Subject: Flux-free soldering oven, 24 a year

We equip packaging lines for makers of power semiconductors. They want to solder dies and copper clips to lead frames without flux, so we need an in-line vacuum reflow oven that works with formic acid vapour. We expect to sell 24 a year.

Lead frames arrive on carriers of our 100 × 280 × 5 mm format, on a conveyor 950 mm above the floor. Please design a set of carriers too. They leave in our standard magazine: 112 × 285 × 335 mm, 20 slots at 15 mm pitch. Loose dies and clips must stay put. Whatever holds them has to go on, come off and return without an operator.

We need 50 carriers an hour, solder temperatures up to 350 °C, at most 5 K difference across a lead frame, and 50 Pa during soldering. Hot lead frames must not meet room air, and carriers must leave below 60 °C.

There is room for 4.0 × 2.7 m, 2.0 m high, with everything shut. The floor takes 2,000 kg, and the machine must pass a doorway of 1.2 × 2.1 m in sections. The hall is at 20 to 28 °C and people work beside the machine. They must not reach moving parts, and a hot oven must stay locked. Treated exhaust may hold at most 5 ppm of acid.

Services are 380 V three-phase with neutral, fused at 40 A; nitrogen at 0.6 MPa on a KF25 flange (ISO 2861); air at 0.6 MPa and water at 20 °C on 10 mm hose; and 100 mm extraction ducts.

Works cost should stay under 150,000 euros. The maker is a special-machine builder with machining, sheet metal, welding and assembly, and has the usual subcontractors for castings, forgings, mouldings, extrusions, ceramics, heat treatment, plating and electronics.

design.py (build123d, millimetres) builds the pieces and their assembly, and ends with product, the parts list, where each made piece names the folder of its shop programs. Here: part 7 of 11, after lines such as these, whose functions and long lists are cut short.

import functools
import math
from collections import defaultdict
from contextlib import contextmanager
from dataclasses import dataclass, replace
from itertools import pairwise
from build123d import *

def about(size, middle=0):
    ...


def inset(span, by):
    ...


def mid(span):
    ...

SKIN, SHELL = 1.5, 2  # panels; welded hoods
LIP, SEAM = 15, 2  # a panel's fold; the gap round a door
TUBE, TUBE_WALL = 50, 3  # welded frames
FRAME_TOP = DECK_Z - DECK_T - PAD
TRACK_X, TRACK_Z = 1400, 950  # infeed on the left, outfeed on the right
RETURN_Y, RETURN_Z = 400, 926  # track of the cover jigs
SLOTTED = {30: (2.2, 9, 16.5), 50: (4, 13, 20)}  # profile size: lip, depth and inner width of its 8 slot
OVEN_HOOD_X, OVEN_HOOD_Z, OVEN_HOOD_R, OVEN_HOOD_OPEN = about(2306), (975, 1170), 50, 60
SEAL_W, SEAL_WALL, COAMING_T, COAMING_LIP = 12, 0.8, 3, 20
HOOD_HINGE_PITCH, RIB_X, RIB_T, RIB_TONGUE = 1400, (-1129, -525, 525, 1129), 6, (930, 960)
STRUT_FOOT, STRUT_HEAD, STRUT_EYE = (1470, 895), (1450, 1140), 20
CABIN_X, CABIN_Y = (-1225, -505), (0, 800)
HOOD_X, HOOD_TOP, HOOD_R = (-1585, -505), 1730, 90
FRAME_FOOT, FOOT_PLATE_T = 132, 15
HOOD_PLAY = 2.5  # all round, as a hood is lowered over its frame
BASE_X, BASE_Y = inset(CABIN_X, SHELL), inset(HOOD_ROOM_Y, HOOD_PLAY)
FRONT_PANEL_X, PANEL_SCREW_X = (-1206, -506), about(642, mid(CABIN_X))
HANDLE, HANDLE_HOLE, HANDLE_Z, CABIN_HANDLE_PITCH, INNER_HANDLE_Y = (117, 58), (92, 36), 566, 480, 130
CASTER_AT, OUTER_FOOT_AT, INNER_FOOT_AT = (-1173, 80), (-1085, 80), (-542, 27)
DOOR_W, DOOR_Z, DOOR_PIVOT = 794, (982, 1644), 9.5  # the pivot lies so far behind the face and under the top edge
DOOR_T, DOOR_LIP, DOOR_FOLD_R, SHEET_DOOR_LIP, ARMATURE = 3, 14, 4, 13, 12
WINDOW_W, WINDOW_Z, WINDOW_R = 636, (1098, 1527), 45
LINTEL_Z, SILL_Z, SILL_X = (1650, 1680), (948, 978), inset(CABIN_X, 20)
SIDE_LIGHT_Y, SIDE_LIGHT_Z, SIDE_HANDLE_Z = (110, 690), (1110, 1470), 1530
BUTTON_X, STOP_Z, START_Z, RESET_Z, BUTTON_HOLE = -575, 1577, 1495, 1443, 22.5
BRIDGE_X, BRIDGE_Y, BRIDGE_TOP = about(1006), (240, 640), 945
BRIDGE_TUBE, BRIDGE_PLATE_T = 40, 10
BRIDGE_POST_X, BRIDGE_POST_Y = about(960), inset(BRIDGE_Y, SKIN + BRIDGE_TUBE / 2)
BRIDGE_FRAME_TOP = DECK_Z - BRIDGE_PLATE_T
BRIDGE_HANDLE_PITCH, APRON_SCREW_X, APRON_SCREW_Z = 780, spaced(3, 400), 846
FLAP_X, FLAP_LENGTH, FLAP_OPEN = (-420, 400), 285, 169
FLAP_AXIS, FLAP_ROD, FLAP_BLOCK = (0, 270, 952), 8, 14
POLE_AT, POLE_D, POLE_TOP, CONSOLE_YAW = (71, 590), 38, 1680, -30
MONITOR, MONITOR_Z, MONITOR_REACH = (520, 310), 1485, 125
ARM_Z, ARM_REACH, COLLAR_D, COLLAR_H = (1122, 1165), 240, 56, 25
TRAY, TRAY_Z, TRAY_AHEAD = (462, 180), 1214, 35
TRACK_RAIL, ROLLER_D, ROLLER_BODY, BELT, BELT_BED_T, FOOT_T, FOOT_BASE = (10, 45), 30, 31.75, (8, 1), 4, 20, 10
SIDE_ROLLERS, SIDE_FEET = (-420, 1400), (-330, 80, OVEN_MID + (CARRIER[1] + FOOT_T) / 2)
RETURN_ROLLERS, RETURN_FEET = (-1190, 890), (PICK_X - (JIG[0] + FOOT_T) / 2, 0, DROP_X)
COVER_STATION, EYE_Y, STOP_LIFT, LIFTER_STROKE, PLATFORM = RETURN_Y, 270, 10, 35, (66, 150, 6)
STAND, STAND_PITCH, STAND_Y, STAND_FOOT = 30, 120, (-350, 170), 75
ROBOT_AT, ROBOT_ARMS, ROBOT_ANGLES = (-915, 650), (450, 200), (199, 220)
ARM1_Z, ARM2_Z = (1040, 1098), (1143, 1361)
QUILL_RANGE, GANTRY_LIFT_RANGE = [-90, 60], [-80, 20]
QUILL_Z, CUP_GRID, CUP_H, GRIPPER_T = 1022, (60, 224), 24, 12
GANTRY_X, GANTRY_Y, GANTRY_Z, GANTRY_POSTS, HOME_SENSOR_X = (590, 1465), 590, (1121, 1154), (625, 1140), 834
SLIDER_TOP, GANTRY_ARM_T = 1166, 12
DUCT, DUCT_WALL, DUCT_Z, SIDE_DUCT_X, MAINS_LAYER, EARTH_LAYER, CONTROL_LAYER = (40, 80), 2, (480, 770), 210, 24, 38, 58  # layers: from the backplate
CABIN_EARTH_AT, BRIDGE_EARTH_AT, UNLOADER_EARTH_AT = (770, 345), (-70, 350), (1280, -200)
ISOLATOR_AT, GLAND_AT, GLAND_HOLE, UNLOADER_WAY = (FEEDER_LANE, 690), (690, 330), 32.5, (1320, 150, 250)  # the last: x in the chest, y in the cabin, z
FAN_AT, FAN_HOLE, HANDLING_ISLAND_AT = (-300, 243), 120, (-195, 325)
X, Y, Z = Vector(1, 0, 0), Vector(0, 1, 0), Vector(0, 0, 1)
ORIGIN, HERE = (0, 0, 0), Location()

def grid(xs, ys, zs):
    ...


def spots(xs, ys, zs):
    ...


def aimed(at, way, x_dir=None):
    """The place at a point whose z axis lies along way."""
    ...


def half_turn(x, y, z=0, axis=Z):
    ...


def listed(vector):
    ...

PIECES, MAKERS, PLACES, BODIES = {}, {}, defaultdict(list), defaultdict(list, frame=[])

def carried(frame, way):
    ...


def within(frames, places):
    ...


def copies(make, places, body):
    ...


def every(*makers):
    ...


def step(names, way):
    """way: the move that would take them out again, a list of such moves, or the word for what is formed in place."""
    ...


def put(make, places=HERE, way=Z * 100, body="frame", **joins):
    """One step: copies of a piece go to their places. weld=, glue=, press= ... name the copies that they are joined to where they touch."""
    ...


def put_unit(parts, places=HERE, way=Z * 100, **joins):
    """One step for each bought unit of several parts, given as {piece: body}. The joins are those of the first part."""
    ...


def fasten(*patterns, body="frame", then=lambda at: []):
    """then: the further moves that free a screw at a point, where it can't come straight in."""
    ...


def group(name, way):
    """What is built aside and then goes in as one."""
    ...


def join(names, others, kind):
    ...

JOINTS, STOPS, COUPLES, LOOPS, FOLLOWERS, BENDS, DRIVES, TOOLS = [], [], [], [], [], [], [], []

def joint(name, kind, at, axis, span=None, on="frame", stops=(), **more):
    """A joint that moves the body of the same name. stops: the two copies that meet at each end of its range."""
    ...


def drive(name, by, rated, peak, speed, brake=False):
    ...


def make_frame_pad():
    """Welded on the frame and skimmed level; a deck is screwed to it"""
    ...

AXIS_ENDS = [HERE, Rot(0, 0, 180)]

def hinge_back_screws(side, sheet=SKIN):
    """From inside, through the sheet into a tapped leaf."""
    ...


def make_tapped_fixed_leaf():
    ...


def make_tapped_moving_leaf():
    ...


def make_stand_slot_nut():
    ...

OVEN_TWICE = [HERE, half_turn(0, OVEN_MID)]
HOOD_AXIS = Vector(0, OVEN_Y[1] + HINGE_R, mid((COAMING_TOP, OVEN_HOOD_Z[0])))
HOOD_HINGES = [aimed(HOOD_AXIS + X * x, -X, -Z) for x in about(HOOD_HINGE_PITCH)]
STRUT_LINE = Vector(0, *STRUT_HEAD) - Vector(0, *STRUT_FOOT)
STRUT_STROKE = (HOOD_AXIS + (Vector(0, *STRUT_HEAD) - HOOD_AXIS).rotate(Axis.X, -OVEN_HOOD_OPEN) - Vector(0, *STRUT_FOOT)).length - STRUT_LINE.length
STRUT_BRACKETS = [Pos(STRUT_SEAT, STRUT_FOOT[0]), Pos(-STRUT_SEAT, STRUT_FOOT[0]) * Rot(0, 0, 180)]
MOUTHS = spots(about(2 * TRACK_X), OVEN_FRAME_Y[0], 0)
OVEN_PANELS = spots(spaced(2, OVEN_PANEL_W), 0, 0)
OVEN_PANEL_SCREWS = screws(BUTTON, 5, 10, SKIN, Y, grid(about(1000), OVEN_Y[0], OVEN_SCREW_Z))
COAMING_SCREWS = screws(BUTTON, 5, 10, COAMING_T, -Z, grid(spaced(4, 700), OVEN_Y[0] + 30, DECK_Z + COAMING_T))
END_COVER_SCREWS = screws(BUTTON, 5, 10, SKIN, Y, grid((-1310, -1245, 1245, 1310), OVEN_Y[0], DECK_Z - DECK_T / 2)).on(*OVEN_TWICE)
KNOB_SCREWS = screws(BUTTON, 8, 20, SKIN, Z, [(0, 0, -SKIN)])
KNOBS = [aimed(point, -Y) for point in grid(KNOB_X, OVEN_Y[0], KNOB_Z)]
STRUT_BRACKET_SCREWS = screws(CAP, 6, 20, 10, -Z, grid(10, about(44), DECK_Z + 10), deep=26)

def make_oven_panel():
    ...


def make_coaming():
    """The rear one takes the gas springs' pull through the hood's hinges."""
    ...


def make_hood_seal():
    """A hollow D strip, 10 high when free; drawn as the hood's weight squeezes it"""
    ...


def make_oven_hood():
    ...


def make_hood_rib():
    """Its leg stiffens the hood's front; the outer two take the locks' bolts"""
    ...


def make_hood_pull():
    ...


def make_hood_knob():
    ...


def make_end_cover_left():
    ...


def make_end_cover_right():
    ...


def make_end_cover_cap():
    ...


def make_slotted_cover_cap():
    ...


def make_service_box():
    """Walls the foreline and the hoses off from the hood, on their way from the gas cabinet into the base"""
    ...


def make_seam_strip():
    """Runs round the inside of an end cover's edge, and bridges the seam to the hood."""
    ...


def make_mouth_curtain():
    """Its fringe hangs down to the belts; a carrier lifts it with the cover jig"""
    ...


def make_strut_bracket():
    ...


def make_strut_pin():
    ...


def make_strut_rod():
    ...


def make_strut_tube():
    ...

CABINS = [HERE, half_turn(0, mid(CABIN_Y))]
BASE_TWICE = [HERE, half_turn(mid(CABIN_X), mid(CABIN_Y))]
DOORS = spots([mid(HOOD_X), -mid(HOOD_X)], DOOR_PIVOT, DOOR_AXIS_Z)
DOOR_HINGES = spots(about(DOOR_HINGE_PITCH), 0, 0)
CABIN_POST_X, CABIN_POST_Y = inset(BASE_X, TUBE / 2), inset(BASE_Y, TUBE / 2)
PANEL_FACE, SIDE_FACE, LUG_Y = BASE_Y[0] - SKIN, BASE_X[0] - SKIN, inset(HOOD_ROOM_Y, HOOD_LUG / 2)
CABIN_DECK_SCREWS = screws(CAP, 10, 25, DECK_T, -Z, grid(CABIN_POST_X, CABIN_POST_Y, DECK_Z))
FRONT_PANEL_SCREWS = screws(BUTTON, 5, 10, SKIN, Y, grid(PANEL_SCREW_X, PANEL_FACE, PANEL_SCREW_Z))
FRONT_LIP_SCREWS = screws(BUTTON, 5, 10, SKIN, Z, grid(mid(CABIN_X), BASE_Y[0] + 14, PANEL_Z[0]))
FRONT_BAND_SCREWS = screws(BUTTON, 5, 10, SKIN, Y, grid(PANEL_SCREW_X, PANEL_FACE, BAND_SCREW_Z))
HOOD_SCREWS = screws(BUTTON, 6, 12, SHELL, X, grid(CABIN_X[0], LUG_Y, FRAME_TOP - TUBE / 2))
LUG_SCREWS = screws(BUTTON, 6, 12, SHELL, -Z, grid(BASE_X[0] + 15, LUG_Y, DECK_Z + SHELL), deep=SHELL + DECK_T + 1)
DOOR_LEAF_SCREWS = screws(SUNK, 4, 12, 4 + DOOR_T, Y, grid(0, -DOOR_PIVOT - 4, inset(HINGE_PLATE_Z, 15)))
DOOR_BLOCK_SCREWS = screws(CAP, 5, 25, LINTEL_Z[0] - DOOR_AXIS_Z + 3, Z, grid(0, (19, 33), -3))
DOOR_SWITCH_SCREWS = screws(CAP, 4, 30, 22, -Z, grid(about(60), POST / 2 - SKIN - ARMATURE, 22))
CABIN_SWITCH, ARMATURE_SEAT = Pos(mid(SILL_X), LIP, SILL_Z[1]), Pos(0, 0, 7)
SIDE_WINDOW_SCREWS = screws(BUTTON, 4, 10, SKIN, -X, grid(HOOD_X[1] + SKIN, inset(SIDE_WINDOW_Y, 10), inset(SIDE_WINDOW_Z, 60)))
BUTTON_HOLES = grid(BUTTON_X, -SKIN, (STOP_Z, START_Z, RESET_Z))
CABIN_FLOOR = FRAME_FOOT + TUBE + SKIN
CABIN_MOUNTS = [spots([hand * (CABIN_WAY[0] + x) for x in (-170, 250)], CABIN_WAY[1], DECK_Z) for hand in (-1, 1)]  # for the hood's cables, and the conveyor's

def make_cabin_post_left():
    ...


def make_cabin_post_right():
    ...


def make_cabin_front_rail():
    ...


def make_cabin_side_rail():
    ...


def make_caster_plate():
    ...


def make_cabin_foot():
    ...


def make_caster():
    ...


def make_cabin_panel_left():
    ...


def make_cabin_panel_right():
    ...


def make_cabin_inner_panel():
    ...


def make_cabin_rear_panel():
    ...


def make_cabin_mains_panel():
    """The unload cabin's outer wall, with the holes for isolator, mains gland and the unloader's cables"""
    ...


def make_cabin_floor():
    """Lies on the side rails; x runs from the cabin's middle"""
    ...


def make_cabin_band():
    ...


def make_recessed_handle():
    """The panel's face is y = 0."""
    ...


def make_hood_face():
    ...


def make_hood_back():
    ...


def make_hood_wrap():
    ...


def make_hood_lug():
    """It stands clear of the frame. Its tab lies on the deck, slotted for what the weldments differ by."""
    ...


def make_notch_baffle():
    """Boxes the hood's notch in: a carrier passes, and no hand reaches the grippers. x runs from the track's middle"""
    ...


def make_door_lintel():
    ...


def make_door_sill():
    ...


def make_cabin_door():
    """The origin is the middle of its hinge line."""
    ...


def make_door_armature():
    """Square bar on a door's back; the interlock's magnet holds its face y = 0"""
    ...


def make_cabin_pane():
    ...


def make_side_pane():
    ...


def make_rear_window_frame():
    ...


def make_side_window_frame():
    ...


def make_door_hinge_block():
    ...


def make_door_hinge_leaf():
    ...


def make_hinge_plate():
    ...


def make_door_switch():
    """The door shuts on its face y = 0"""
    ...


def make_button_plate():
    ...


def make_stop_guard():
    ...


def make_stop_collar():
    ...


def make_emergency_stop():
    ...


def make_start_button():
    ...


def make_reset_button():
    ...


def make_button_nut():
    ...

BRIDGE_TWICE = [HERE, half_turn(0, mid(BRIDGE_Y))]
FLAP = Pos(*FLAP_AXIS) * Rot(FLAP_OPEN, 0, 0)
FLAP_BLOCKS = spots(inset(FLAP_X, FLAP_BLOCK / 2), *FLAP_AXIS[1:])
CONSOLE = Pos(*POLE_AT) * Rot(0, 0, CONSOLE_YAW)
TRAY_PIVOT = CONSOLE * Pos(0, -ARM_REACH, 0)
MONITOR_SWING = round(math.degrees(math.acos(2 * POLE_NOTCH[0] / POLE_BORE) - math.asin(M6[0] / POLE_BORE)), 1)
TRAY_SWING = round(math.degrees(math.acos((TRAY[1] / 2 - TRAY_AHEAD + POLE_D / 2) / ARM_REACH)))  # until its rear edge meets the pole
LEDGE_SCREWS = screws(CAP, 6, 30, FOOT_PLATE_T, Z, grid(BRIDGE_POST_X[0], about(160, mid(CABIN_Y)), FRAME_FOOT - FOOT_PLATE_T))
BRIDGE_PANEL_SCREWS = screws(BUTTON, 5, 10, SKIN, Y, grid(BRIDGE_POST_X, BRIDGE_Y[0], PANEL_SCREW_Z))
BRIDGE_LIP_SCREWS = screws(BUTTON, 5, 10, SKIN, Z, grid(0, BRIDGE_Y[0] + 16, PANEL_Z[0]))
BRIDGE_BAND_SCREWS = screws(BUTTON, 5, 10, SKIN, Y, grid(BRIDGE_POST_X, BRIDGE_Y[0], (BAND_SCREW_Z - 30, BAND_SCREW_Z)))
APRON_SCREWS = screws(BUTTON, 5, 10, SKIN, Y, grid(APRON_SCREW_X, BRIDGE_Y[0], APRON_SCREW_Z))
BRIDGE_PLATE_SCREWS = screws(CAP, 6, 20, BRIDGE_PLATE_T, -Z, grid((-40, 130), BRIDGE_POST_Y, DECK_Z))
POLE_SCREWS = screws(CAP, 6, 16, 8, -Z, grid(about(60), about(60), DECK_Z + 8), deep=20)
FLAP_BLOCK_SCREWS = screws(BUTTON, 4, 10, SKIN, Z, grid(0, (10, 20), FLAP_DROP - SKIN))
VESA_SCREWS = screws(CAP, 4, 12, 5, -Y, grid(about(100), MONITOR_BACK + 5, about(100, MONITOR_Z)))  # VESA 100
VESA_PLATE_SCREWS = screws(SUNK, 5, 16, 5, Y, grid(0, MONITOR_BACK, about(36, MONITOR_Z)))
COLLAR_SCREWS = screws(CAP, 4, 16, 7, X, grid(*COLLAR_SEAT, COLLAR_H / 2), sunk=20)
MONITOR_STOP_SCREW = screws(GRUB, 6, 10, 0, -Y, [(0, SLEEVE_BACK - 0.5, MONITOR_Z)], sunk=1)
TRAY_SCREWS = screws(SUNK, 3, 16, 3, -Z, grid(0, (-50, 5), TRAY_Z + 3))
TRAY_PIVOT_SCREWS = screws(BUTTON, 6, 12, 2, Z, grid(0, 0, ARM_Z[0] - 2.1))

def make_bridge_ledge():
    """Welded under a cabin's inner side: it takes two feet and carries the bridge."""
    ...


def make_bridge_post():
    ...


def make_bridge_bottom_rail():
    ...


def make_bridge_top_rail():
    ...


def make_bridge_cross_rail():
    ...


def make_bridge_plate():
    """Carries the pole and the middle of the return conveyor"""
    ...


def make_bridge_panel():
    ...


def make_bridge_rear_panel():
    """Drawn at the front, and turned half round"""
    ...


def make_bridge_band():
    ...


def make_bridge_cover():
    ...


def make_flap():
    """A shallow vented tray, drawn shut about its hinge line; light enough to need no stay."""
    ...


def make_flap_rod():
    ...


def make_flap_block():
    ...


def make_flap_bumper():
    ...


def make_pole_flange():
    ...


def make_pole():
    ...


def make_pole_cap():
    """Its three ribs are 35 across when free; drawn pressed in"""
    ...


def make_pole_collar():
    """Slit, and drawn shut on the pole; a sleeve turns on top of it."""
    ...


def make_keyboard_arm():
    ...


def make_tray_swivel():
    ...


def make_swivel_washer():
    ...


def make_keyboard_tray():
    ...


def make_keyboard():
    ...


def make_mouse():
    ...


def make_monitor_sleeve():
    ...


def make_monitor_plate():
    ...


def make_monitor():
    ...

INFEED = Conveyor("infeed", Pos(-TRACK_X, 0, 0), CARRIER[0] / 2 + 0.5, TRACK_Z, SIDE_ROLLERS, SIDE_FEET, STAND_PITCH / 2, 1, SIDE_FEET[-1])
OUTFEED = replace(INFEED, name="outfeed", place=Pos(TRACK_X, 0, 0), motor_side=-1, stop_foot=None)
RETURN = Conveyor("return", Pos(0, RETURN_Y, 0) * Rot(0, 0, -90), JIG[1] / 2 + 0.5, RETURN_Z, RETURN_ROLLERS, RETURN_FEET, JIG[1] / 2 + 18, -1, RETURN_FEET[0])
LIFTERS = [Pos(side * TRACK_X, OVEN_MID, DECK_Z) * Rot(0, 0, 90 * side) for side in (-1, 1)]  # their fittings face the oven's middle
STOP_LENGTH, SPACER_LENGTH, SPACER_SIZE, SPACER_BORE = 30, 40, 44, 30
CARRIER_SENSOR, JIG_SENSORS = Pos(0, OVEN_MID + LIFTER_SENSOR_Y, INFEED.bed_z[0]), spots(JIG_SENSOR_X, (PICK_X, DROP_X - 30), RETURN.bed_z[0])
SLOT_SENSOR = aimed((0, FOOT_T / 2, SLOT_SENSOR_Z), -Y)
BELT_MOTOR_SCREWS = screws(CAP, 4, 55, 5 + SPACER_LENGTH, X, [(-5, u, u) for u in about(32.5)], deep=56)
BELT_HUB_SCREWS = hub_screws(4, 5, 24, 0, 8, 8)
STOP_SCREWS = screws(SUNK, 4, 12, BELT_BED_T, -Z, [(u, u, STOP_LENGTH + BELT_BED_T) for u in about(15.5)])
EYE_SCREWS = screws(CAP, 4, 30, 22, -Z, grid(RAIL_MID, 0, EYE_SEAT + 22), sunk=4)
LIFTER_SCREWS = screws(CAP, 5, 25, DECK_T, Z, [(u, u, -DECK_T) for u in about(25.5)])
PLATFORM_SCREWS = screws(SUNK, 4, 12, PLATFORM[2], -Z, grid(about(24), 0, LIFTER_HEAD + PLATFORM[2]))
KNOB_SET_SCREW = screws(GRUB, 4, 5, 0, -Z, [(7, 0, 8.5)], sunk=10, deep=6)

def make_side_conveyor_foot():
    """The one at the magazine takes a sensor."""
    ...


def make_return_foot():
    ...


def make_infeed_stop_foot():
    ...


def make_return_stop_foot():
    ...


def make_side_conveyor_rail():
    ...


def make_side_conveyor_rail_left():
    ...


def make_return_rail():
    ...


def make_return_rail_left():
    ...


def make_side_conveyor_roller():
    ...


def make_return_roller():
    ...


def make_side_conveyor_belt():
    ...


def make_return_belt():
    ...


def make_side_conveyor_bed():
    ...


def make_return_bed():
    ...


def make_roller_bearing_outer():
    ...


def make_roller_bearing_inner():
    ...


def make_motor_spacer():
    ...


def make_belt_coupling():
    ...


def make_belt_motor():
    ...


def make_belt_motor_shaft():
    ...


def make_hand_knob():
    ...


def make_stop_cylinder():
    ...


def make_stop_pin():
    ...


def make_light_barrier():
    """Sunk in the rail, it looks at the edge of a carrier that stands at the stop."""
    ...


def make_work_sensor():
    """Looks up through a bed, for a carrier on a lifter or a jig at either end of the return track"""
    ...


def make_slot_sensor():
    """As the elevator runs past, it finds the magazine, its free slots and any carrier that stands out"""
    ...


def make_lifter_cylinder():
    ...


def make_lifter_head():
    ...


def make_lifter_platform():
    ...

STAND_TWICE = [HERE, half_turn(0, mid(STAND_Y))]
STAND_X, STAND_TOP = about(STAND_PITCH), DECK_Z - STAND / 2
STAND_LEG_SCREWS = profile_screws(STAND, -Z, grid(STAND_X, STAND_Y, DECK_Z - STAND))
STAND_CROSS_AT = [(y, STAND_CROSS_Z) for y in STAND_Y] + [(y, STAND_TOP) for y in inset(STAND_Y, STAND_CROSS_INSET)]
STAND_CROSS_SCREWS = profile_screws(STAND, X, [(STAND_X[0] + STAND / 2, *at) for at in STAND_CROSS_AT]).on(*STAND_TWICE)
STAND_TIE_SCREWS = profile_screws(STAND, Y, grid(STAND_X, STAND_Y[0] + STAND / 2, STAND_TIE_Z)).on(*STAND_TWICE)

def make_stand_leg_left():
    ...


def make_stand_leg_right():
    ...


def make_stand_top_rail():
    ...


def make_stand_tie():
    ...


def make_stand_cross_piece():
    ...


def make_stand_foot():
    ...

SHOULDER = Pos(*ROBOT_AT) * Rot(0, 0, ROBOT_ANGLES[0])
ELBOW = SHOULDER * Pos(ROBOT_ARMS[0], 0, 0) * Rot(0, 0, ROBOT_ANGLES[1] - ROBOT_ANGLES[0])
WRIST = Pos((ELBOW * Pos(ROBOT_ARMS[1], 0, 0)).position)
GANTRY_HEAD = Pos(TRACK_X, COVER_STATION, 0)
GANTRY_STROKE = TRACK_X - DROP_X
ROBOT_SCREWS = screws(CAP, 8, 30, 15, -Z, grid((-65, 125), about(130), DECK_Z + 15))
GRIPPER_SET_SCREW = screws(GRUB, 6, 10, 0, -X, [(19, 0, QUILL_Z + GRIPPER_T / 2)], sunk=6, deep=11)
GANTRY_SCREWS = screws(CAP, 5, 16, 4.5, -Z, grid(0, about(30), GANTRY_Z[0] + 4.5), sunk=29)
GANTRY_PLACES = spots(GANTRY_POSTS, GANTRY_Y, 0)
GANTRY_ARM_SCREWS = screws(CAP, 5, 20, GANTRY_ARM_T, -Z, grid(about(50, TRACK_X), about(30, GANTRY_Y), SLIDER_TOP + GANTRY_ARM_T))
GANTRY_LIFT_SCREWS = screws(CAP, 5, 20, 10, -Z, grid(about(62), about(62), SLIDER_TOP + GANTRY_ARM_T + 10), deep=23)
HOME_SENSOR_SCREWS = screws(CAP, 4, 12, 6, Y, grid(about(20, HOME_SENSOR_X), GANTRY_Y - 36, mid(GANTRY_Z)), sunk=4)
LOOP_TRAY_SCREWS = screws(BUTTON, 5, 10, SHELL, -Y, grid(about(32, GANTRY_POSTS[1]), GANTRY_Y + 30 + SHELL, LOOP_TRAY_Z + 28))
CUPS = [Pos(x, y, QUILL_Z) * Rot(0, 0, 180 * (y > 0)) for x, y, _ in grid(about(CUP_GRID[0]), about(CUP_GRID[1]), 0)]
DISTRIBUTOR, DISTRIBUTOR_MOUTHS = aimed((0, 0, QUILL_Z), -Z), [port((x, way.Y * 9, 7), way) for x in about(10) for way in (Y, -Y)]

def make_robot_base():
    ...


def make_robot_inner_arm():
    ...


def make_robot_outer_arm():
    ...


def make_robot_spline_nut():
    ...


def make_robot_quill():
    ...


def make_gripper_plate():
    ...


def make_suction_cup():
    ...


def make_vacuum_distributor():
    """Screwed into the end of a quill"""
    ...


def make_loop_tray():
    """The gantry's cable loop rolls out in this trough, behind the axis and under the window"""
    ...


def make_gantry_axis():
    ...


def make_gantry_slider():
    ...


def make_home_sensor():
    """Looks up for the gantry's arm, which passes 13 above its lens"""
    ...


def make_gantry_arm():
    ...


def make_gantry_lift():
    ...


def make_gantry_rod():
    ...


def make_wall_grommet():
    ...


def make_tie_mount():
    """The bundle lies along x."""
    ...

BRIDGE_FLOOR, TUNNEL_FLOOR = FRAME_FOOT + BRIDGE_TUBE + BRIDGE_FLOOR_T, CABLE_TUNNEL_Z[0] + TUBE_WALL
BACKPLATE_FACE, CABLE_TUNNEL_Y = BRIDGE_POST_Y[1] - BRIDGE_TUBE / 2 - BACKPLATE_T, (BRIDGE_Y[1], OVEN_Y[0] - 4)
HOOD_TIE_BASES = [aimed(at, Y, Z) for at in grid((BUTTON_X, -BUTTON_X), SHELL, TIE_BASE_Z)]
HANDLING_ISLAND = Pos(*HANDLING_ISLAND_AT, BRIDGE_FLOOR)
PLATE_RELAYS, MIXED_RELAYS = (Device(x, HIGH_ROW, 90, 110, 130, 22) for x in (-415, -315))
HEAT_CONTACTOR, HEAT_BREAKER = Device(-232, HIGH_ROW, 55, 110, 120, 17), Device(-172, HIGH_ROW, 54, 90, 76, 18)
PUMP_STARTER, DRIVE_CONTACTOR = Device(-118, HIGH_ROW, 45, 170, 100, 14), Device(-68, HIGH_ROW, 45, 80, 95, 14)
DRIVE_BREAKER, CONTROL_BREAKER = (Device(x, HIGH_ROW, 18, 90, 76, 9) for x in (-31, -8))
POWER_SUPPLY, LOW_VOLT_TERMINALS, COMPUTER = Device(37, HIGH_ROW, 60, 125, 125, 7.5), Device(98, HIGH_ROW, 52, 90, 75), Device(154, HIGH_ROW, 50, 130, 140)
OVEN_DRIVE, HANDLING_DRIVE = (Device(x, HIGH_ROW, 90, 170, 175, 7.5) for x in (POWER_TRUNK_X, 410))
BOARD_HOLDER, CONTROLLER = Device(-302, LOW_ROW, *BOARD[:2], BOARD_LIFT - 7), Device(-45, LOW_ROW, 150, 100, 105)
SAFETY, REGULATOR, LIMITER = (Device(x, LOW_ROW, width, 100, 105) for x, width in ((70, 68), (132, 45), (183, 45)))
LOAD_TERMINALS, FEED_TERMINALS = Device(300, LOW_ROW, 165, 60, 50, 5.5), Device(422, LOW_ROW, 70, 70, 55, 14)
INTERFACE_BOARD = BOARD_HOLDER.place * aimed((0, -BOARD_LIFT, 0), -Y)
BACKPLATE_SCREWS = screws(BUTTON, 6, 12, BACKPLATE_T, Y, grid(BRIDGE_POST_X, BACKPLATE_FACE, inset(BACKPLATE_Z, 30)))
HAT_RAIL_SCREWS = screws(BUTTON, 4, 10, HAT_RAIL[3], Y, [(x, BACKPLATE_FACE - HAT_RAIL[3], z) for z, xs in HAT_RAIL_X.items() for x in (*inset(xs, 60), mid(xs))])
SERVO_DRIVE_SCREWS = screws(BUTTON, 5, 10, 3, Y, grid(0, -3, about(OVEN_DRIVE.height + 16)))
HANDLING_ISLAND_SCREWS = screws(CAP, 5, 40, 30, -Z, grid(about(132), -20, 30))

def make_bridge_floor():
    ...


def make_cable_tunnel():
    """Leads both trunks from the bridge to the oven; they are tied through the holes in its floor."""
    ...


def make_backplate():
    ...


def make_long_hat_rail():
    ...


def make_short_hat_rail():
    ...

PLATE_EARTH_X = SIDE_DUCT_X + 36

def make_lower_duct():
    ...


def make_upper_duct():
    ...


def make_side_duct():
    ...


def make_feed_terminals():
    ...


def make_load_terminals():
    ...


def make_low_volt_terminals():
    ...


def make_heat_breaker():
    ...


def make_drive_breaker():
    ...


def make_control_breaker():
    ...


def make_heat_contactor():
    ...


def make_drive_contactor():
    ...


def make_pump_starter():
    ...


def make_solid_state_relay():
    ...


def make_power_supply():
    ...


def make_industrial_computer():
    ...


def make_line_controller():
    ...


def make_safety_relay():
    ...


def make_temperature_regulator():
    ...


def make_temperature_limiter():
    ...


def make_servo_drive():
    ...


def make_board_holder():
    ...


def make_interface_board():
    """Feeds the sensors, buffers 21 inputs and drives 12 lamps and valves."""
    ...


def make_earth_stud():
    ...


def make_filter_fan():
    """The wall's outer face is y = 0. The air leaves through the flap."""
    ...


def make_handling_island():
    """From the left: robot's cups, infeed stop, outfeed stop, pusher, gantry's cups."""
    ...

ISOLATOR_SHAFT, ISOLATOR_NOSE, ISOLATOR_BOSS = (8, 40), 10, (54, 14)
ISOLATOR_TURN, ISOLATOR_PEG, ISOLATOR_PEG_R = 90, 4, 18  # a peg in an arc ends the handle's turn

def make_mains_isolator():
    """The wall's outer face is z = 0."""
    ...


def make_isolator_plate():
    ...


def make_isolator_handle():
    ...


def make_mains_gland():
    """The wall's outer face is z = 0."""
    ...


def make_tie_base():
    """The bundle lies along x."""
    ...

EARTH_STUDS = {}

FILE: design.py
def cover_oven():
    put(make_coaming, OVEN_TWICE, Z * 350)
    fasten(COAMING_SCREWS.on(*OVEN_TWICE))
    seals = put(make_hood_seal, OVEN_TWICE, Z * 250, glue=["Coaming-1", "Coaming-2"])
    put(make_strut_bracket, STRUT_BRACKETS, Z * 350)
    fasten(STRUT_BRACKET_SCREWS.on(*STRUT_BRACKETS))
    put_unit({make_tapped_fixed_leaf: "frame", make_tapped_moving_leaf: "oven hood"}, HOOD_HINGES, Y * 40)
    fasten(hinge_back_screws(1, COAMING_T).on(*HOOD_HINGES))
    for bracket, side in zip(STRUT_BRACKETS, ("right", "left")):
        inward, seat = carried(bracket, -X), bracket.position + Z * STRUT_FOOT[1]
        foot = seat + inward * (STRUT_EYE / 2)
        parts = put_unit({make_strut_rod: f"{side} strut", make_strut_tube: f"{side} strut tube"}, aimed(foot, STRUT_LINE.normalized()), Z * 300)
        put(make_strut_pin, aimed(seat, inward), [inward * 30, Z * 300])
        joint(f"{side} strut", "hinge", foot, X)
        joint(f"{side} strut tube", "slide", foot, STRUT_LINE.normalized(), [0, round(STRUT_STROKE, 2)], on=f"{side} strut")
        LOOPS.append({"between": [f"{side} strut tube", "oven hood"], "at": listed(foot + STRUT_LINE), "axis": listed(X)})
    with group("oven hood", Z * 300):
        hood = put(make_oven_hood, body="oven hood")
        put(make_hood_rib, spots(RIB_X[2:], 0, 0), X * 700, "oven hood", weld=hood)
        put(make_hood_rib, spots(RIB_X[:2], 0, 0), -X * 700, "oven hood", weld=hood)
        put(make_hood_pull, HERE, -Y * 30, "oven hood", weld=hood)
        put(make_hood_knob, KNOBS, -Y * 30, "oven hood")
        fasten(KNOB_SCREWS.on(*KNOBS), body="oven hood", then=lambda at: [Y * 30, -Z * 250])
    fasten(hinge_back_screws(-1).on(*HOOD_HINGES), body="oven hood")
    for bracket in STRUT_BRACKETS:
        inward = carried(bracket, -X)
        put(make_strut_pin, aimed((bracket.position.X, *STRUT_HEAD), inward), [inward * 30, Vector(0, -60, -60), inward * -120], "oven hood")
    # Its weight keeps the hood shut, and the gas springs keep it open
    joint("oven hood", "hinge", HOOD_AXIS, -X, [0, OVEN_HOOD_OPEN], stops=[hood + seals[:1], parts[0] + parts[1]], holds_by="hand")
    for side, mouth, make_cover, make_cap in zip(OVEN_TWICE, MOUTHS, (make_end_cover_left, make_end_cover_right), (make_slotted_cover_cap, make_end_cover_cap)):
        with group(make_cover.piece.lower(), Z * 350):
            cover = put(make_cover)
            cap = put(make_cap, side, carried(side, -X * 30), weld=cover)
            if make_cap is make_slotted_cover_cap:
                put(make_service_box, HERE, -Z * 200, weld=cover + cap)
            put(make_seam_strip, side, carried(side, X * 30), glue=cover)
            put(make_mouth_curtain, mouth, [Y * 20, -Z * 200], glue=cover)
    fasten(END_COVER_SCREWS)


def clad_oven(side, make_second=make_oven_panel):
    for make, place in zip((make_oven_panel, make_second), within(side, OVEN_PANELS)):
        put(make, place, carried(side, -Y * 40))
    fasten(OVEN_PANEL_SCREWS.on(*within(side, OVEN_PANELS)))


def build_cabin_base(name, cabin, make_deck, make_outer_panel, make_guard, rear):
    twice, hand = within(cabin, BASE_TWICE), -1 if rear else 1
    rise = FRAME_TOP - TUBE - FRAME_FOOT
    over = within(cabin, [HERE, half_turn(0, mid(CABIN_Y), FRAME_FOOT - FOOT_PLATE_T / 2, X)])

    def front_and_back(x, y):
        return within(cabin, [Pos(x, y), Pos(x, CABIN_Y[1] - y) * Rot(0, 0, 180)])

    with group(f"{name} base", -Y * 900):
        posts = put(make_cabin_post_left, twice[0])
        rails = put(make_cabin_front_rail, within(twice[0], spots(0, 0, (0, rise))), carried(cabin, X * 60), weld=posts)
        posts += put(make_cabin_post_right, twice[0], carried(cabin, X * 60), weld=rails)
        rails = put(make_cabin_side_rail, within(twice, spots(0, 0, (0, -rise))), carried(cabin, Y * 60), weld=posts) + rails
        posts += put(make_cabin_post_left, twice[1], carried(cabin, Y * 60), weld=rails)
        posts += put(make_cabin_post_right, twice[1], carried(cabin, Y * 60), weld=rails)
        rails = put(make_cabin_front_rail, within(twice[1], spots(0, 0, (0, rise))), carried(cabin, Y * 60), weld=posts) + rails
        put(make_frame_pad, within(cabin, spots(CABIN_POST_X, CABIN_POST_Y, FRAME_TOP)), weld=posts)
        put(make_caster_plate, over, -Z * 50, weld=posts + rails)
        put(make_bridge_ledge, cabin, -Z * 50, weld=posts + rails)
        floor = put(make_cabin_floor, Pos(-hand * mid(CABIN_X), 0), [Z * 10, X * 720], weld=rails)
        EARTH_STUDS[name], = put(make_earth_stud, aimed((hand * CABIN_EARTH_AT[0], CABIN_EARTH_AT[1], CABIN_FLOOR), Z, X * -hand), Z * 30, weld=floor)
        put(make_outer_panel, cabin, X * hand * 40, weld=posts)
        inner = put(make_cabin_inner_panel, twice[1] * (HERE if rear else half_turn(SIDE_FACE + SKIN / 2, mid(CABIN_Y))), -X * hand * 40, weld=posts)
        put(make_guard, cabin, carried(cabin, -X * 40), weld=every(make_outer_panel))
        put(make_cabin_rear_panel, twice[rear], Y * 40, weld=posts)
        put(make_recessed_handle, Pos(-hand * (BASE_X[1] + SKIN), INNER_HANDLE_Y, HANDLE_Z) * Rot(0, 0, -90 * hand), -X * hand * 40, snap=inner)
        put(make_cabin_foot, front_and_back(*OUTER_FOOT_AT) + front_and_back(*INNER_FOOT_AT), -Z * 50)
        put(make_caster, front_and_back(*CASTER_AT), -Z * 50)
        put(make_deck)
        fasten(CABIN_DECK_SCREWS.on(cabin))
        put(make_tie_mount, CABIN_MOUNTS[1 - rear], Z * 20)


def clad_cabin_base(cabin, turn):
    side = cabin * BASE_TWICE[turn]
    out, middle = carried(side, -Y * 40), (mid(FRONT_PANEL_X), 2 * mid(CABIN_X) - mid(FRONT_PANEL_X))[turn]
    cover = put((make_cabin_panel_left, make_cabin_panel_right)[turn], side, out)
    put(make_recessed_handle, within(side, spots(about(CABIN_HANDLE_PITCH, middle), PANEL_FACE, HANDLE_Z)), out, snap=cover)
    put(make_cabin_band, side, out)
    fasten(FRONT_PANEL_SCREWS.on(side), FRONT_LIP_SCREWS.on(side), FRONT_BAND_SCREWS.on(side))


def build_cabin_hood(name, right, opens, door_stop=None):
    """Flat walls are turned over for the right cabin, and bars are moved across."""
    cabin, door, body = CABINS[right], DOORS[right], f"{name} door"
    hinges = within(door, DOOR_HINGES)
    lugs = within(cabin, spots(0, (0, LUG_Y[1] - LUG_Y[0]), 0))
    hand = -1 if right else 1
    lintels, sills = (Pos(-2 * mid(xs) * right, 0, 0) for xs in (HOOD_X, SILL_X))

    def flat(y):
        return half_turn(0, y) if right else HERE

    def on_plate(z, lift=0):
        return aimed((hand * BUTTON_X, -SKIN - lift, z), -Y)

    with group(f"{name} hood", [X * hand * HOOD_PLAY, Z * 1000]):  # slung by its lintel
        face = put(make_hood_face, flat(SHELL / 2))
        put(make_door_lintel, lintels, Y * 60, weld=face)
        put(make_door_sill, sills, Y * 60, weld=face)
        put(make_notch_baffle, Pos(-hand * TRACK_X, 0), Y * 60, weld=face)
        wrap = put(make_hood_wrap, cabin, Y * 100, weld=face)
        put(make_hood_lug, lugs[right], -Z * 150, weld=face)
        with group(f"{name} hood back", Y * 100):
            back = put(make_hood_back, flat(CABIN_Y[1] - SHELL / 2), weld=wrap)
            put(make_hood_lug, lugs[1 - right], -Y * 60, weld=back)
        put(make_button_plate, flat(-SKIN / 2), -Y * 50)
        put(make_stop_guard, on_plate(STOP_Z), -Y * 60)
        put(make_stop_collar, on_plate(STOP_Z, 2), -Y * 60)
        put(make_emergency_stop, on_plate(STOP_Z, 4), -Y * 100)
        put(make_start_button, on_plate(START_Z), -Y * 70)
        put(make_reset_button, on_plate(RESET_Z), -Y * 70)
        put(make_button_nut, [aimed((hand * x, SHELL, z), Y) for x, _, z in BUTTON_HOLES], Y * 70)
        put(make_tie_base, HOOD_TIE_BASES[right], Y * 20, glue=face)
        switch = put(make_door_switch, sills * CABIN_SWITCH, [Z * 20, -Y * 80])
        fasten(DOOR_SWITCH_SCREWS.on(sills * CABIN_SWITCH))
        blocks, leaves = put_unit({make_door_hinge_block: "frame", make_door_hinge_leaf: body}, hinges, -Z * 60)
        fasten(DOOR_BLOCK_SCREWS.on(*hinges))
        with group(f"{name} rear window", Y * 50):
            frame = put(make_rear_window_frame, flat(CABIN_Y[1] + SKIN / 2), glue=back)
            put(make_cabin_pane, aimed((hand * mid(HOOD_X), CABIN_Y[1], mid(WINDOW_Z)), -Y), -Y * 20, glue=frame)
        with group(f"{name} side window", X * hand * 50):
            frame = put(make_side_window_frame, cabin)
            put(make_side_pane, cabin * aimed((HOOD_X[1], mid(SIDE_LIGHT_Y), mid(SIDE_LIGHT_Z)), -X), -X * hand * 20, glue=frame)
            put(make_recessed_handle, [cabin * place * Rot(0, 0, 90) for place in spots(HOOD_X[1] + SKIN, inset(SIDE_LIGHT_Y, 70), SIDE_HANDLE_Z)], X * hand * 30, snap=frame)
        fasten(SIDE_WINDOW_SCREWS.on(cabin))
    fasten(HOOD_SCREWS.on(cabin * BASE_TWICE[1]))
    fasten(LUG_SCREWS.on(cabin), then=lambda at: [Z * 560, -Y * (at.Y + 150)])
    with group(body, -Y * 60):
        leaf = put(make_cabin_door, door, body=body)
        put(make_cabin_pane, aimed((hand * mid(HOOD_X), DOOR_T, mid(WINDOW_Z)), Y), Y * 30, body, glue=leaf)
        armature = put(make_door_armature, Pos(hand * mid(SILL_X), LIP, DOOR_Z[0] + DOOR_T + DOOR_FOLD_R), Y * 30, body, glue=leaf)
    plates = put(make_hinge_plate, hinges, -Y * 30, body)
    fasten(DOOR_LEAF_SCREWS.on(*hinges), body=body)
    joint(body, "hinge", door.position, -X, [0, opens], stops=[armature + switch, leaf + door_stop if door_stop else plates[:1] + face], holds_by=[blocks[0], leaves[0]])


def clad_bridge():
    cover = put(make_bridge_panel, HERE, -Y * 40)
    put(make_recessed_handle, spots(about(BRIDGE_HANDLE_PITCH), BRIDGE_Y[0], HANDLE_Z), -Y * 40, snap=cover)
    put(make_bridge_band, HERE, -Y * 40)
    fasten(BRIDGE_PANEL_SCREWS, BRIDGE_LIP_SCREWS, BRIDGE_BAND_SCREWS)

def build_bridge():
    span = BRIDGE_POST_X[1] - BRIDGE_POST_X[0]
    with group("bridge", Z * 900):
        rails = put(make_bridge_bottom_rail)
        posts = put(make_bridge_post, spots((0, span), 0, 0), -Y * 60, weld=rails)
        put(make_bridge_top_rail, HERE, -Y * 60, weld=posts)
        rails = put(make_bridge_cross_rail, spots((0, span), 0, (0, BRIDGE_FRAME_TOP - BRIDGE_TUBE - FRAME_FOOT)), Y * 60, weld=posts)
        posts = put(make_bridge_post, within(BRIDGE_TWICE[1], spots((0, span), 0, 0)), Y * 60, weld=rails)
        put(make_bridge_bottom_rail, BRIDGE_TWICE[1], Y * 60, weld=posts)
        put(make_bridge_top_rail, BRIDGE_TWICE[1], Y * 60, weld=posts)
        floor = put(make_bridge_floor, HERE, [Z * 10, X * 1000], weld=rails)
        EARTH_STUDS["bridge"], = put(make_earth_stud, Pos(*BRIDGE_EARTH_AT, BRIDGE_FLOOR), Z * 30, weld=floor)
        wall = put(make_bridge_rear_panel, BRIDGE_TWICE[1], Y * 40, weld=posts)
        put(make_cable_tunnel, HERE, Y * 40, weld=wall)
        put(make_filter_fan, Pos(FAN_AT[0], BRIDGE_Y[1], FAN_AT[1]) * Rot(0, 0, 180), Y * 60, snap=wall)
        put(make_bridge_plate)
        fasten(BRIDGE_PLATE_SCREWS)
        build_backplate()
        put(make_handling_island, HANDLING_ISLAND, [Z * 20, -Y * 200])
        fasten(HANDLING_ISLAND_SCREWS.on(HANDLING_ISLAND))
    fasten(LEDGE_SCREWS.on(*CABINS))


RAIL_UNITS = {
    PLATE_RELAYS: make_solid_state_relay, MIXED_RELAYS: make_solid_state_relay, HEAT_CONTACTOR: make_heat_contactor, HEAT_BREAKER: make_heat_breaker,
    PUMP_STARTER: make_pump_starter, DRIVE_CONTACTOR: make_drive_contactor, DRIVE_BREAKER: make_drive_breaker, CONTROL_BREAKER: make_control_breaker,
    POWER_SUPPLY: make_power_supply, LOW_VOLT_TERMINALS: make_low_volt_terminals, COMPUTER: make_industrial_computer, BOARD_HOLDER: make_board_holder,
    CONTROLLER: make_line_controller, SAFETY: make_safety_relay, REGULATOR: make_temperature_regulator, LIMITER: make_temperature_limiter,
    LOAD_TERMINALS: make_load_terminals, FEED_TERMINALS: make_feed_terminals,
}
DEVICE_COPIES = {}


def build_backplate():
    ducts = [*spots(0, BACKPLATE_FACE, DUCT_Z), Pos(SIDE_DUCT_X, BACKPLATE_FACE) * Rot(0, -90, 0)]
    with group("backplate", [-Y * 20, X * 1050]):
        plate = put(make_backplate)
        EARTH_STUDS["backplate"], = put(make_earth_stud, aimed((PLATE_EARTH_X, BACKPLATE_FACE, DUCT_Z[0] + 70), -Y, -Z), -Y * 30, weld=plate)
        rails = put(make_long_hat_rail, HERE, -Y * 30) + put(make_short_hat_rail, HERE, -Y * 30)
        fasten(HAT_RAIL_SCREWS)
        for make, place in zip((make_lower_duct, make_upper_duct, make_side_duct), ducts):
            put(make, place, -Y * 100, glue=plate)
        for device, make in RAIL_UNITS.items():
            DEVICE_COPIES[device], = put(make, device.place, -Y * 200, snap=rails)
        for device in (OVEN_DRIVE, HANDLING_DRIVE):
            DEVICE_COPIES[device], = put(make_servo_drive, device.place, -Y * 200)
            fasten(SERVO_DRIVE_SCREWS.on(device.place))
        put(make_interface_board, INTERFACE_BOARD, -Y * 150, snap=every(make_board_holder))
    fasten(BACKPLATE_SCREWS, then=lambda at: [X * at.X / 8])


def fit_mains():
    wall = every(make_cabin_mains_panel)
    isolator, gland, way = (aimed((-SIDE_FACE, *at), X) for at in (ISOLATOR_AT, GLAND_AT, UNLOADER_WAY[1:]))
    put(make_mains_isolator, isolator, [-X * 80, -Y * 650])
    plate, handle = put_unit({make_isolator_plate: "frame", make_isolator_handle: "mains switch"}, isolator, X * 60)
    joint("mains switch", "hinge", isolator.position + X * ISOLATOR_BOSS[1], X, [0, ISOLATOR_TURN], stops=[plate + handle] * 2, holds_by=plate + handle)
    put(make_wall_grommet, way, X * 20, snap=wall)
    put(make_mains_gland, gland, X * 30, snap=wall)


def build_console():
    pole_foot = Pos(*POLE_AT)
    with group("pole", Z * 100):
        flange = put(make_pole_flange, pole_foot)
        pole = put(make_pole, CONSOLE, weld=flange)
    fasten(POLE_SCREWS.on(pole_foot))
    with group("bridge cover", Z * 950):
        cover = put(make_bridge_cover)
        bumpers = put(make_flap_bumper, [aimed(point, -Z) for point in grid(inset(FLAP_X, 100), FLAP_AXIS[1] - 21, BRIDGE_TOP)], glue=cover)
        with group("flap", Z * 100):
            flap = put(make_flap, FLAP, body="flap")
            put(make_flap_rod, FLAP, Z * 30, "flap", weld=flap)
            for place, way in zip(FLAP_BLOCKS, (-X, X)):
                put(make_flap_block, place, way * 30)
        fasten(FLAP_BLOCK_SCREWS.on(*FLAP_BLOCKS))
    fasten(APRON_SCREWS.on(*BRIDGE_TWICE))
    joint("flap", "hinge", FLAP_AXIS, -X, [0, FLAP_OPEN], stops=[flap + bumpers[:1], flap + cover], holds_by="hand", after={"keyboard arm": -150})

    def collar_under(z):
        place = CONSOLE * Pos(0, 0, z - COLLAR_H) * Rot(0, 0, 150)
        put(make_pole_collar, place, Z * (POLE_TOP - z + 40), clamp=pole)
        fasten(COLLAR_SCREWS.on(place))

    collar_under(ARM_Z[0])
    put(make_keyboard_arm, CONSOLE, Z * 600, "keyboard arm")
    put(make_tray_swivel, TRAY_PIVOT, Z * 60, "keyboard tray")
    put(make_swivel_washer, TRAY_PIVOT * Pos(0, 0, ARM_Z[0] - 2.1), -Z * 20, "keyboard tray")
    fasten(TRAY_PIVOT_SCREWS.on(TRAY_PIVOT), body="keyboard tray")
    tray = put(make_keyboard_tray, TRAY_PIVOT, Z * 60, "keyboard tray")
    fasten(TRAY_SCREWS.on(TRAY_PIVOT), body="keyboard tray")
    put(make_keyboard, TRAY_PIVOT * Pos(-42, -TRAY_AHEAD, TRAY_Z + 3), Z * 60, "keyboard tray", rests=tray)
    put(make_mouse, TRAY_PIVOT * Pos(192, -TRAY_AHEAD + 10, TRAY_Z + 3) * Rot(0, 0, -10), Z * 60, "keyboard tray", rests=tray)
    collar_under(MONITOR_Z - 30)
    put(make_monitor_sleeve, CONSOLE, Z * 260, "monitor")
    fasten(MONITOR_STOP_SCREW.on(CONSOLE), body="monitor")
    stop = pole + BODIES["monitor"][-1:]
    put(make_monitor_plate, CONSOLE, carried(CONSOLE, -Y * 40), "monitor")
    fasten(VESA_PLATE_SCREWS.on(CONSOLE), body="monitor")
    put(make_monitor, CONSOLE, carried(CONSOLE, -Y * 60), "monitor")
    fasten(VESA_SCREWS.on(CONSOLE), body="monitor")
    put(make_pole_cap, Pos(*POLE_AT, POLE_TOP - 2), Z * 30, press=pole)
    joint("monitor", "hinge", (*POLE_AT, MONITOR_Z), Z, [-MONITOR_SWING, MONITOR_SWING], stops=[stop] * 2, holds_by="hand")
    joint("keyboard arm", "hinge", (*POLE_AT, mid(ARM_Z)), Z, holds_by="hand")
    joint("keyboard tray", "hinge", TRAY_PIVOT.position + Z * mid(ARM_Z), Z, [-TRAY_SWING, TRAY_SWING], on="keyboard arm", stops=[tray + pole] * 2, holds_by="hand")


def fit_lifters():
    for place, track in zip(LIFTERS, (INFEED, OUTFEED)):
        body = f"{track.name} lifter"
        case, head = put_unit({make_lifter_cylinder: "frame", make_lifter_head: body}, place)
        put(make_lifter_platform, place, body=body)
        fasten(LIFTER_SCREWS.on(place))
        fasten(PLATFORM_SCREWS.on(place), body=body)
        joint(body, "slide", place.position, Z, [0, LIFTER_STROKE], stops=[case + head] * 2)
        drive(body, case + head, 150, 157, 100)


def build_conveyor(track, foot_screws, stop_y=None):
    """The near roller has a hand knob on the left."""
    make_foot, make_stop_foot, make_bed, make_roller, make_belt, *make_rails = (
        (make_return_foot, make_return_stop_foot, make_return_bed, make_return_roller, make_return_belt, make_return_rail, make_return_rail_left) if track is RETURN else
        (make_side_conveyor_foot, make_infeed_stop_foot, make_side_conveyor_bed, make_side_conveyor_roller, make_side_conveyor_belt, make_side_conveyor_rail, make_side_conveyor_rail_left))
    place, right, outside = track.place, carried(track.place, X), track.half + TRACK_RAIL[0]
    idler, driver = bodies = f"{track.name} idler", f"{track.name} belts"
    axles = within(place, spots(0, track.rollers, track.axle))
    knob_end = axles[0] * Rot(0, 0, 180)
    for y in track.feet:
        put(make_stop_foot if y == track.stop_foot else make_foot, place * Pos(0, y, 0), Z * 200)
    if track is OUTFEED:
        put(make_slot_sensor, place * Pos(0, track.feet[0], 0) * SLOT_SENSOR, Y * 30)
    fasten(*foot_screws)
    with group(f"{track.name} bed", Z * 150):
        put(make_bed, place)
        put(make_work_sensor, within(place, JIG_SENSORS if track is RETURN else [CARRIER_SENSOR * Rot(0, 0, 90 - 90 * track.motor_side)]), -Z * 20)
        if stop_y:
            stop, seat = f"{track.name} stop", place * Pos(0, stop_y, track.bed_z[0] - STOP_LENGTH)
            case, pin = put_unit({make_stop_cylinder: "frame", make_stop_pin: stop}, seat, -Z * 20)
            fasten(STOP_SCREWS.on(seat))
            joint(stop, "slide", seat.position, Z, [0, STOP_LIFT], stops=[case + pin] * 2)
            drive(stop, case + pin, 55, 56, 100)
    fasten(track.bed_screws(track.feet[1]).on(place))
    rollers, inners = [], []
    for side, make_rail in zip((1, -1), make_rails):
        with group(f"{track.name} rail {'right' if side > 0 else 'left'}", [right * (26 * side), Z * 200]):
            rail = put(make_rail, place)
            for axle, body in zip(axles, bodies):
                seat = axle * aimed((side * (track.half + 2.5), 0, 0), X * side)
                inners += put_unit({make_roller_bearing_outer: "frame", make_roller_bearing_inner: body}, seat, right * (20 * side), press=rail)[1]
        fasten(track.rail_screws(side, track.feet).on(place))
        if side > 0:
            for end, body in zip((knob_end, track.motor_end), bodies):
                rollers += put(make_roller, end, [right * -26, Z * 200], body)
            belts = put(make_belt, within(place, spots(about(2 * track.half - 12), 0, 0)), "wound")  # drawn through the feet as a strip; no rail comes off for a change
    join(inners, rollers, "press")
    if stop_y:
        eyes = within(place * Pos(0, EYE_Y, 0), AXIS_ENDS)
        put(make_light_barrier, eyes)
        fasten(EYE_SCREWS.on(*eyes))
    put(make_hand_knob, knob_end * Pos(outside, 0, 0), right * -30, idler)
    fasten(KNOB_SET_SCREW.on(knob_end * Pos(outside, 0, 0)), body=idler, then=lambda at: [Z * 20, carried(place, Y * 80)])
    flange, out = track.flange, right * (45 * track.motor_side)
    put(make_belt_coupling, flange, out, driver)
    put(make_motor_spacer, flange, out)
    shaft, case = put_unit({make_belt_motor_shaft: driver, make_belt_motor: "frame"}, flange, out)
    fasten(BELT_MOTOR_SCREWS.on(flange), then=lambda at: [out * 2, Z * 200])
    fasten(BELT_HUB_SCREWS.on(flange), body=driver)
    for axle, body in zip(axles, bodies):
        joint(body, "hinge", axle.position, -right)
    COUPLES.append({"follows": idler, "drive": driver, "between": rollers, "belt": belts[0]})
    drive(driver, case + shaft, 0.32, 0.95, 950)
    return belts


def build_stand():
    place = INFEED.place
    with group("stand", -Y * 300):
        put(make_stand_tie, place)
        put(make_stand_leg_left, place, -Y * 50)
        put(make_stand_leg_right, place * STAND_TWICE[1], Y * 50)
        put(make_stand_top_rail, place)
        put(make_stand_cross_piece, [place * Pos(0, *at) for at in STAND_CROSS_AT], X * 50)
        put(make_stand_leg_right, place, X * 50)
        for make in (make_stand_leg_left, make_stand_tie, make_stand_top_rail):
            put(make, place * STAND_TWICE[1], X * 50)
        fasten(STAND_TIE_SCREWS.on(place), STAND_LEG_SCREWS.on(place), STAND_CROSS_SCREWS.on(place))
        put(make_stand_foot, within(place, spots(STAND_X, STAND_Y, 0)), -Z * 40)
        row = INFEED.foot_screws(SIDE_FEET[:2], 18, FOOT_BASE + SLOTTED[STAND][0])
        put(make_stand_slot_nut, row.ends(), Y * 560)
    return row


def fit_gripper(place, body):
    with group(f"{body} gripper", -Z * 20):
        plate = put(make_gripper_plate, place, body=body)
        put(make_suction_cup, within(place, CUPS), -Z * 20, body)
    fasten(GRIPPER_SET_SCREW.on(place), body=body)
    put(make_vacuum_distributor, place * DISTRIBUTOR, -Z * 20, body)
    TOOLS.append({"on": plate[0], "at": listed(place.position + Z * (QUILL_Z - CUP_H)), "payload_kg": 2})


def build_robot():
    shoulder, elbow, wrist, lift = "robot shoulder", "robot elbow", "robot wrist", "robot quill"
    base, inner, outer = copies(make_robot_base, Pos(*ROBOT_AT), "frame"), copies(make_robot_inner_arm, SHOULDER, shoulder), copies(make_robot_outer_arm, ELBOW, elbow)
    spline_nut, spline = copies(make_robot_spline_nut, WRIST * Pos(0, 0, ARM2_Z[0]), wrist), copies(make_robot_quill, WRIST, lift)
    step(base + inner + outer + spline_nut + spline, Z * 200)
    fasten(ROBOT_SCREWS.on(Pos(*ROBOT_AT)), then=lambda at: [Z * 50, Y * 4 * (at.Y - ROBOT_AT[1]), Z * 600])
    fit_gripper(WRIST, lift)
    between_tracks = robot_over(mid((-TRACK_X, RETURN_ROLLERS[0])), RETURN_Y)
    # The robot as sold turns further; its controller keeps it within these ranges and clear of the cabin's walls
    joint(shoulder, "hinge", SHOULDER.position + Z * ARM1_Z[0], Z, [-15, 40])
    joint(elbow, "hinge", ELBOW.position + Z * ARM1_Z[1], Z, [-15, 124], on=shoulder)
    joint(wrist, "hinge", WRIST.position + Z * ARM2_Z[0], Z, [-180, 180], on=elbow, after={elbow: 70})
    joint(lift, "slide", WRIST.position + Z * ARM2_Z[0], Z, QUILL_RANGE, on=wrist, stops=[outer + spline, spline_nut + spline], after=between_tracks)
    drive(shoulder, base + inner, 60, 150, 300)
    drive(elbow, inner + outer, 30, 75, 300)
    drive(wrist, outer + spline_nut, 3, 9, 1200)
    drive(lift, spline_nut + spline, 150, 400, 800, True)


def robot_over(x, y):
    """Joint values that bring the gripper, square to the tracks, over a point."""
    (first, second), dx, dy = ROBOT_ARMS, x - ROBOT_AT[0], y - ROBOT_AT[1]
    bend = math.acos((dx**2 + dy**2 - first**2 - second**2) / (2 * first * second))
    shoulder = math.degrees(math.atan2(dy, dx) - math.atan2(second * math.sin(bend), first + second * math.cos(bend))) % 360 - ROBOT_ANGLES[0]
    elbow = math.degrees(bend) - ROBOT_ANGLES[1] + ROBOT_ANGLES[0]
    return {"robot shoulder": round(shoulder, 1), "robot elbow": round(elbow, 1), "robot wrist": round(-shoulder - elbow, 1)}


def build_gantry():
    travel, lift = "gantry travel", "gantry lift"
    put(make_loop_tray, HERE, Y * 30)
    fasten(LOOP_TRAY_SCREWS)
    axis, slider = put_unit({make_gantry_axis: "frame", make_gantry_slider: travel})
    put(make_home_sensor, HERE, -Y * 30)
    fasten(GANTRY_SCREWS.on(*GANTRY_PLACES), HOME_SENSOR_SCREWS)
    put(make_gantry_arm, body=travel)
    case, output = put_unit({make_gantry_lift: travel, make_gantry_rod: lift}, GANTRY_HEAD, Z * 200)
    fasten(GANTRY_ARM_SCREWS, GANTRY_LIFT_SCREWS.on(GANTRY_HEAD), body=travel)
    fit_gripper(GANTRY_HEAD, lift)
    joint(travel, "slide", (TRACK_X, GANTRY_Y, mid(GANTRY_Z)), X, [-GANTRY_STROKE, 0], stops=[axis + slider] * 2)
    joint(lift, "slide", GANTRY_HEAD.position + Z * SLIDER_TOP, Z, GANTRY_LIFT_RANGE, on=travel, stops=[case + output] * 2, after={travel: -GANTRY_STROKE / 2})
    drive(travel, axis + slider, 340, 1000, 500)
    drive(lift, case + output, 300, 800, 200, True)


def slide_in_nuts(make, way, *rows, where=lambda at: True):
    put(make, [end for row in rows for end in row.ends() if where(end.position)], way)
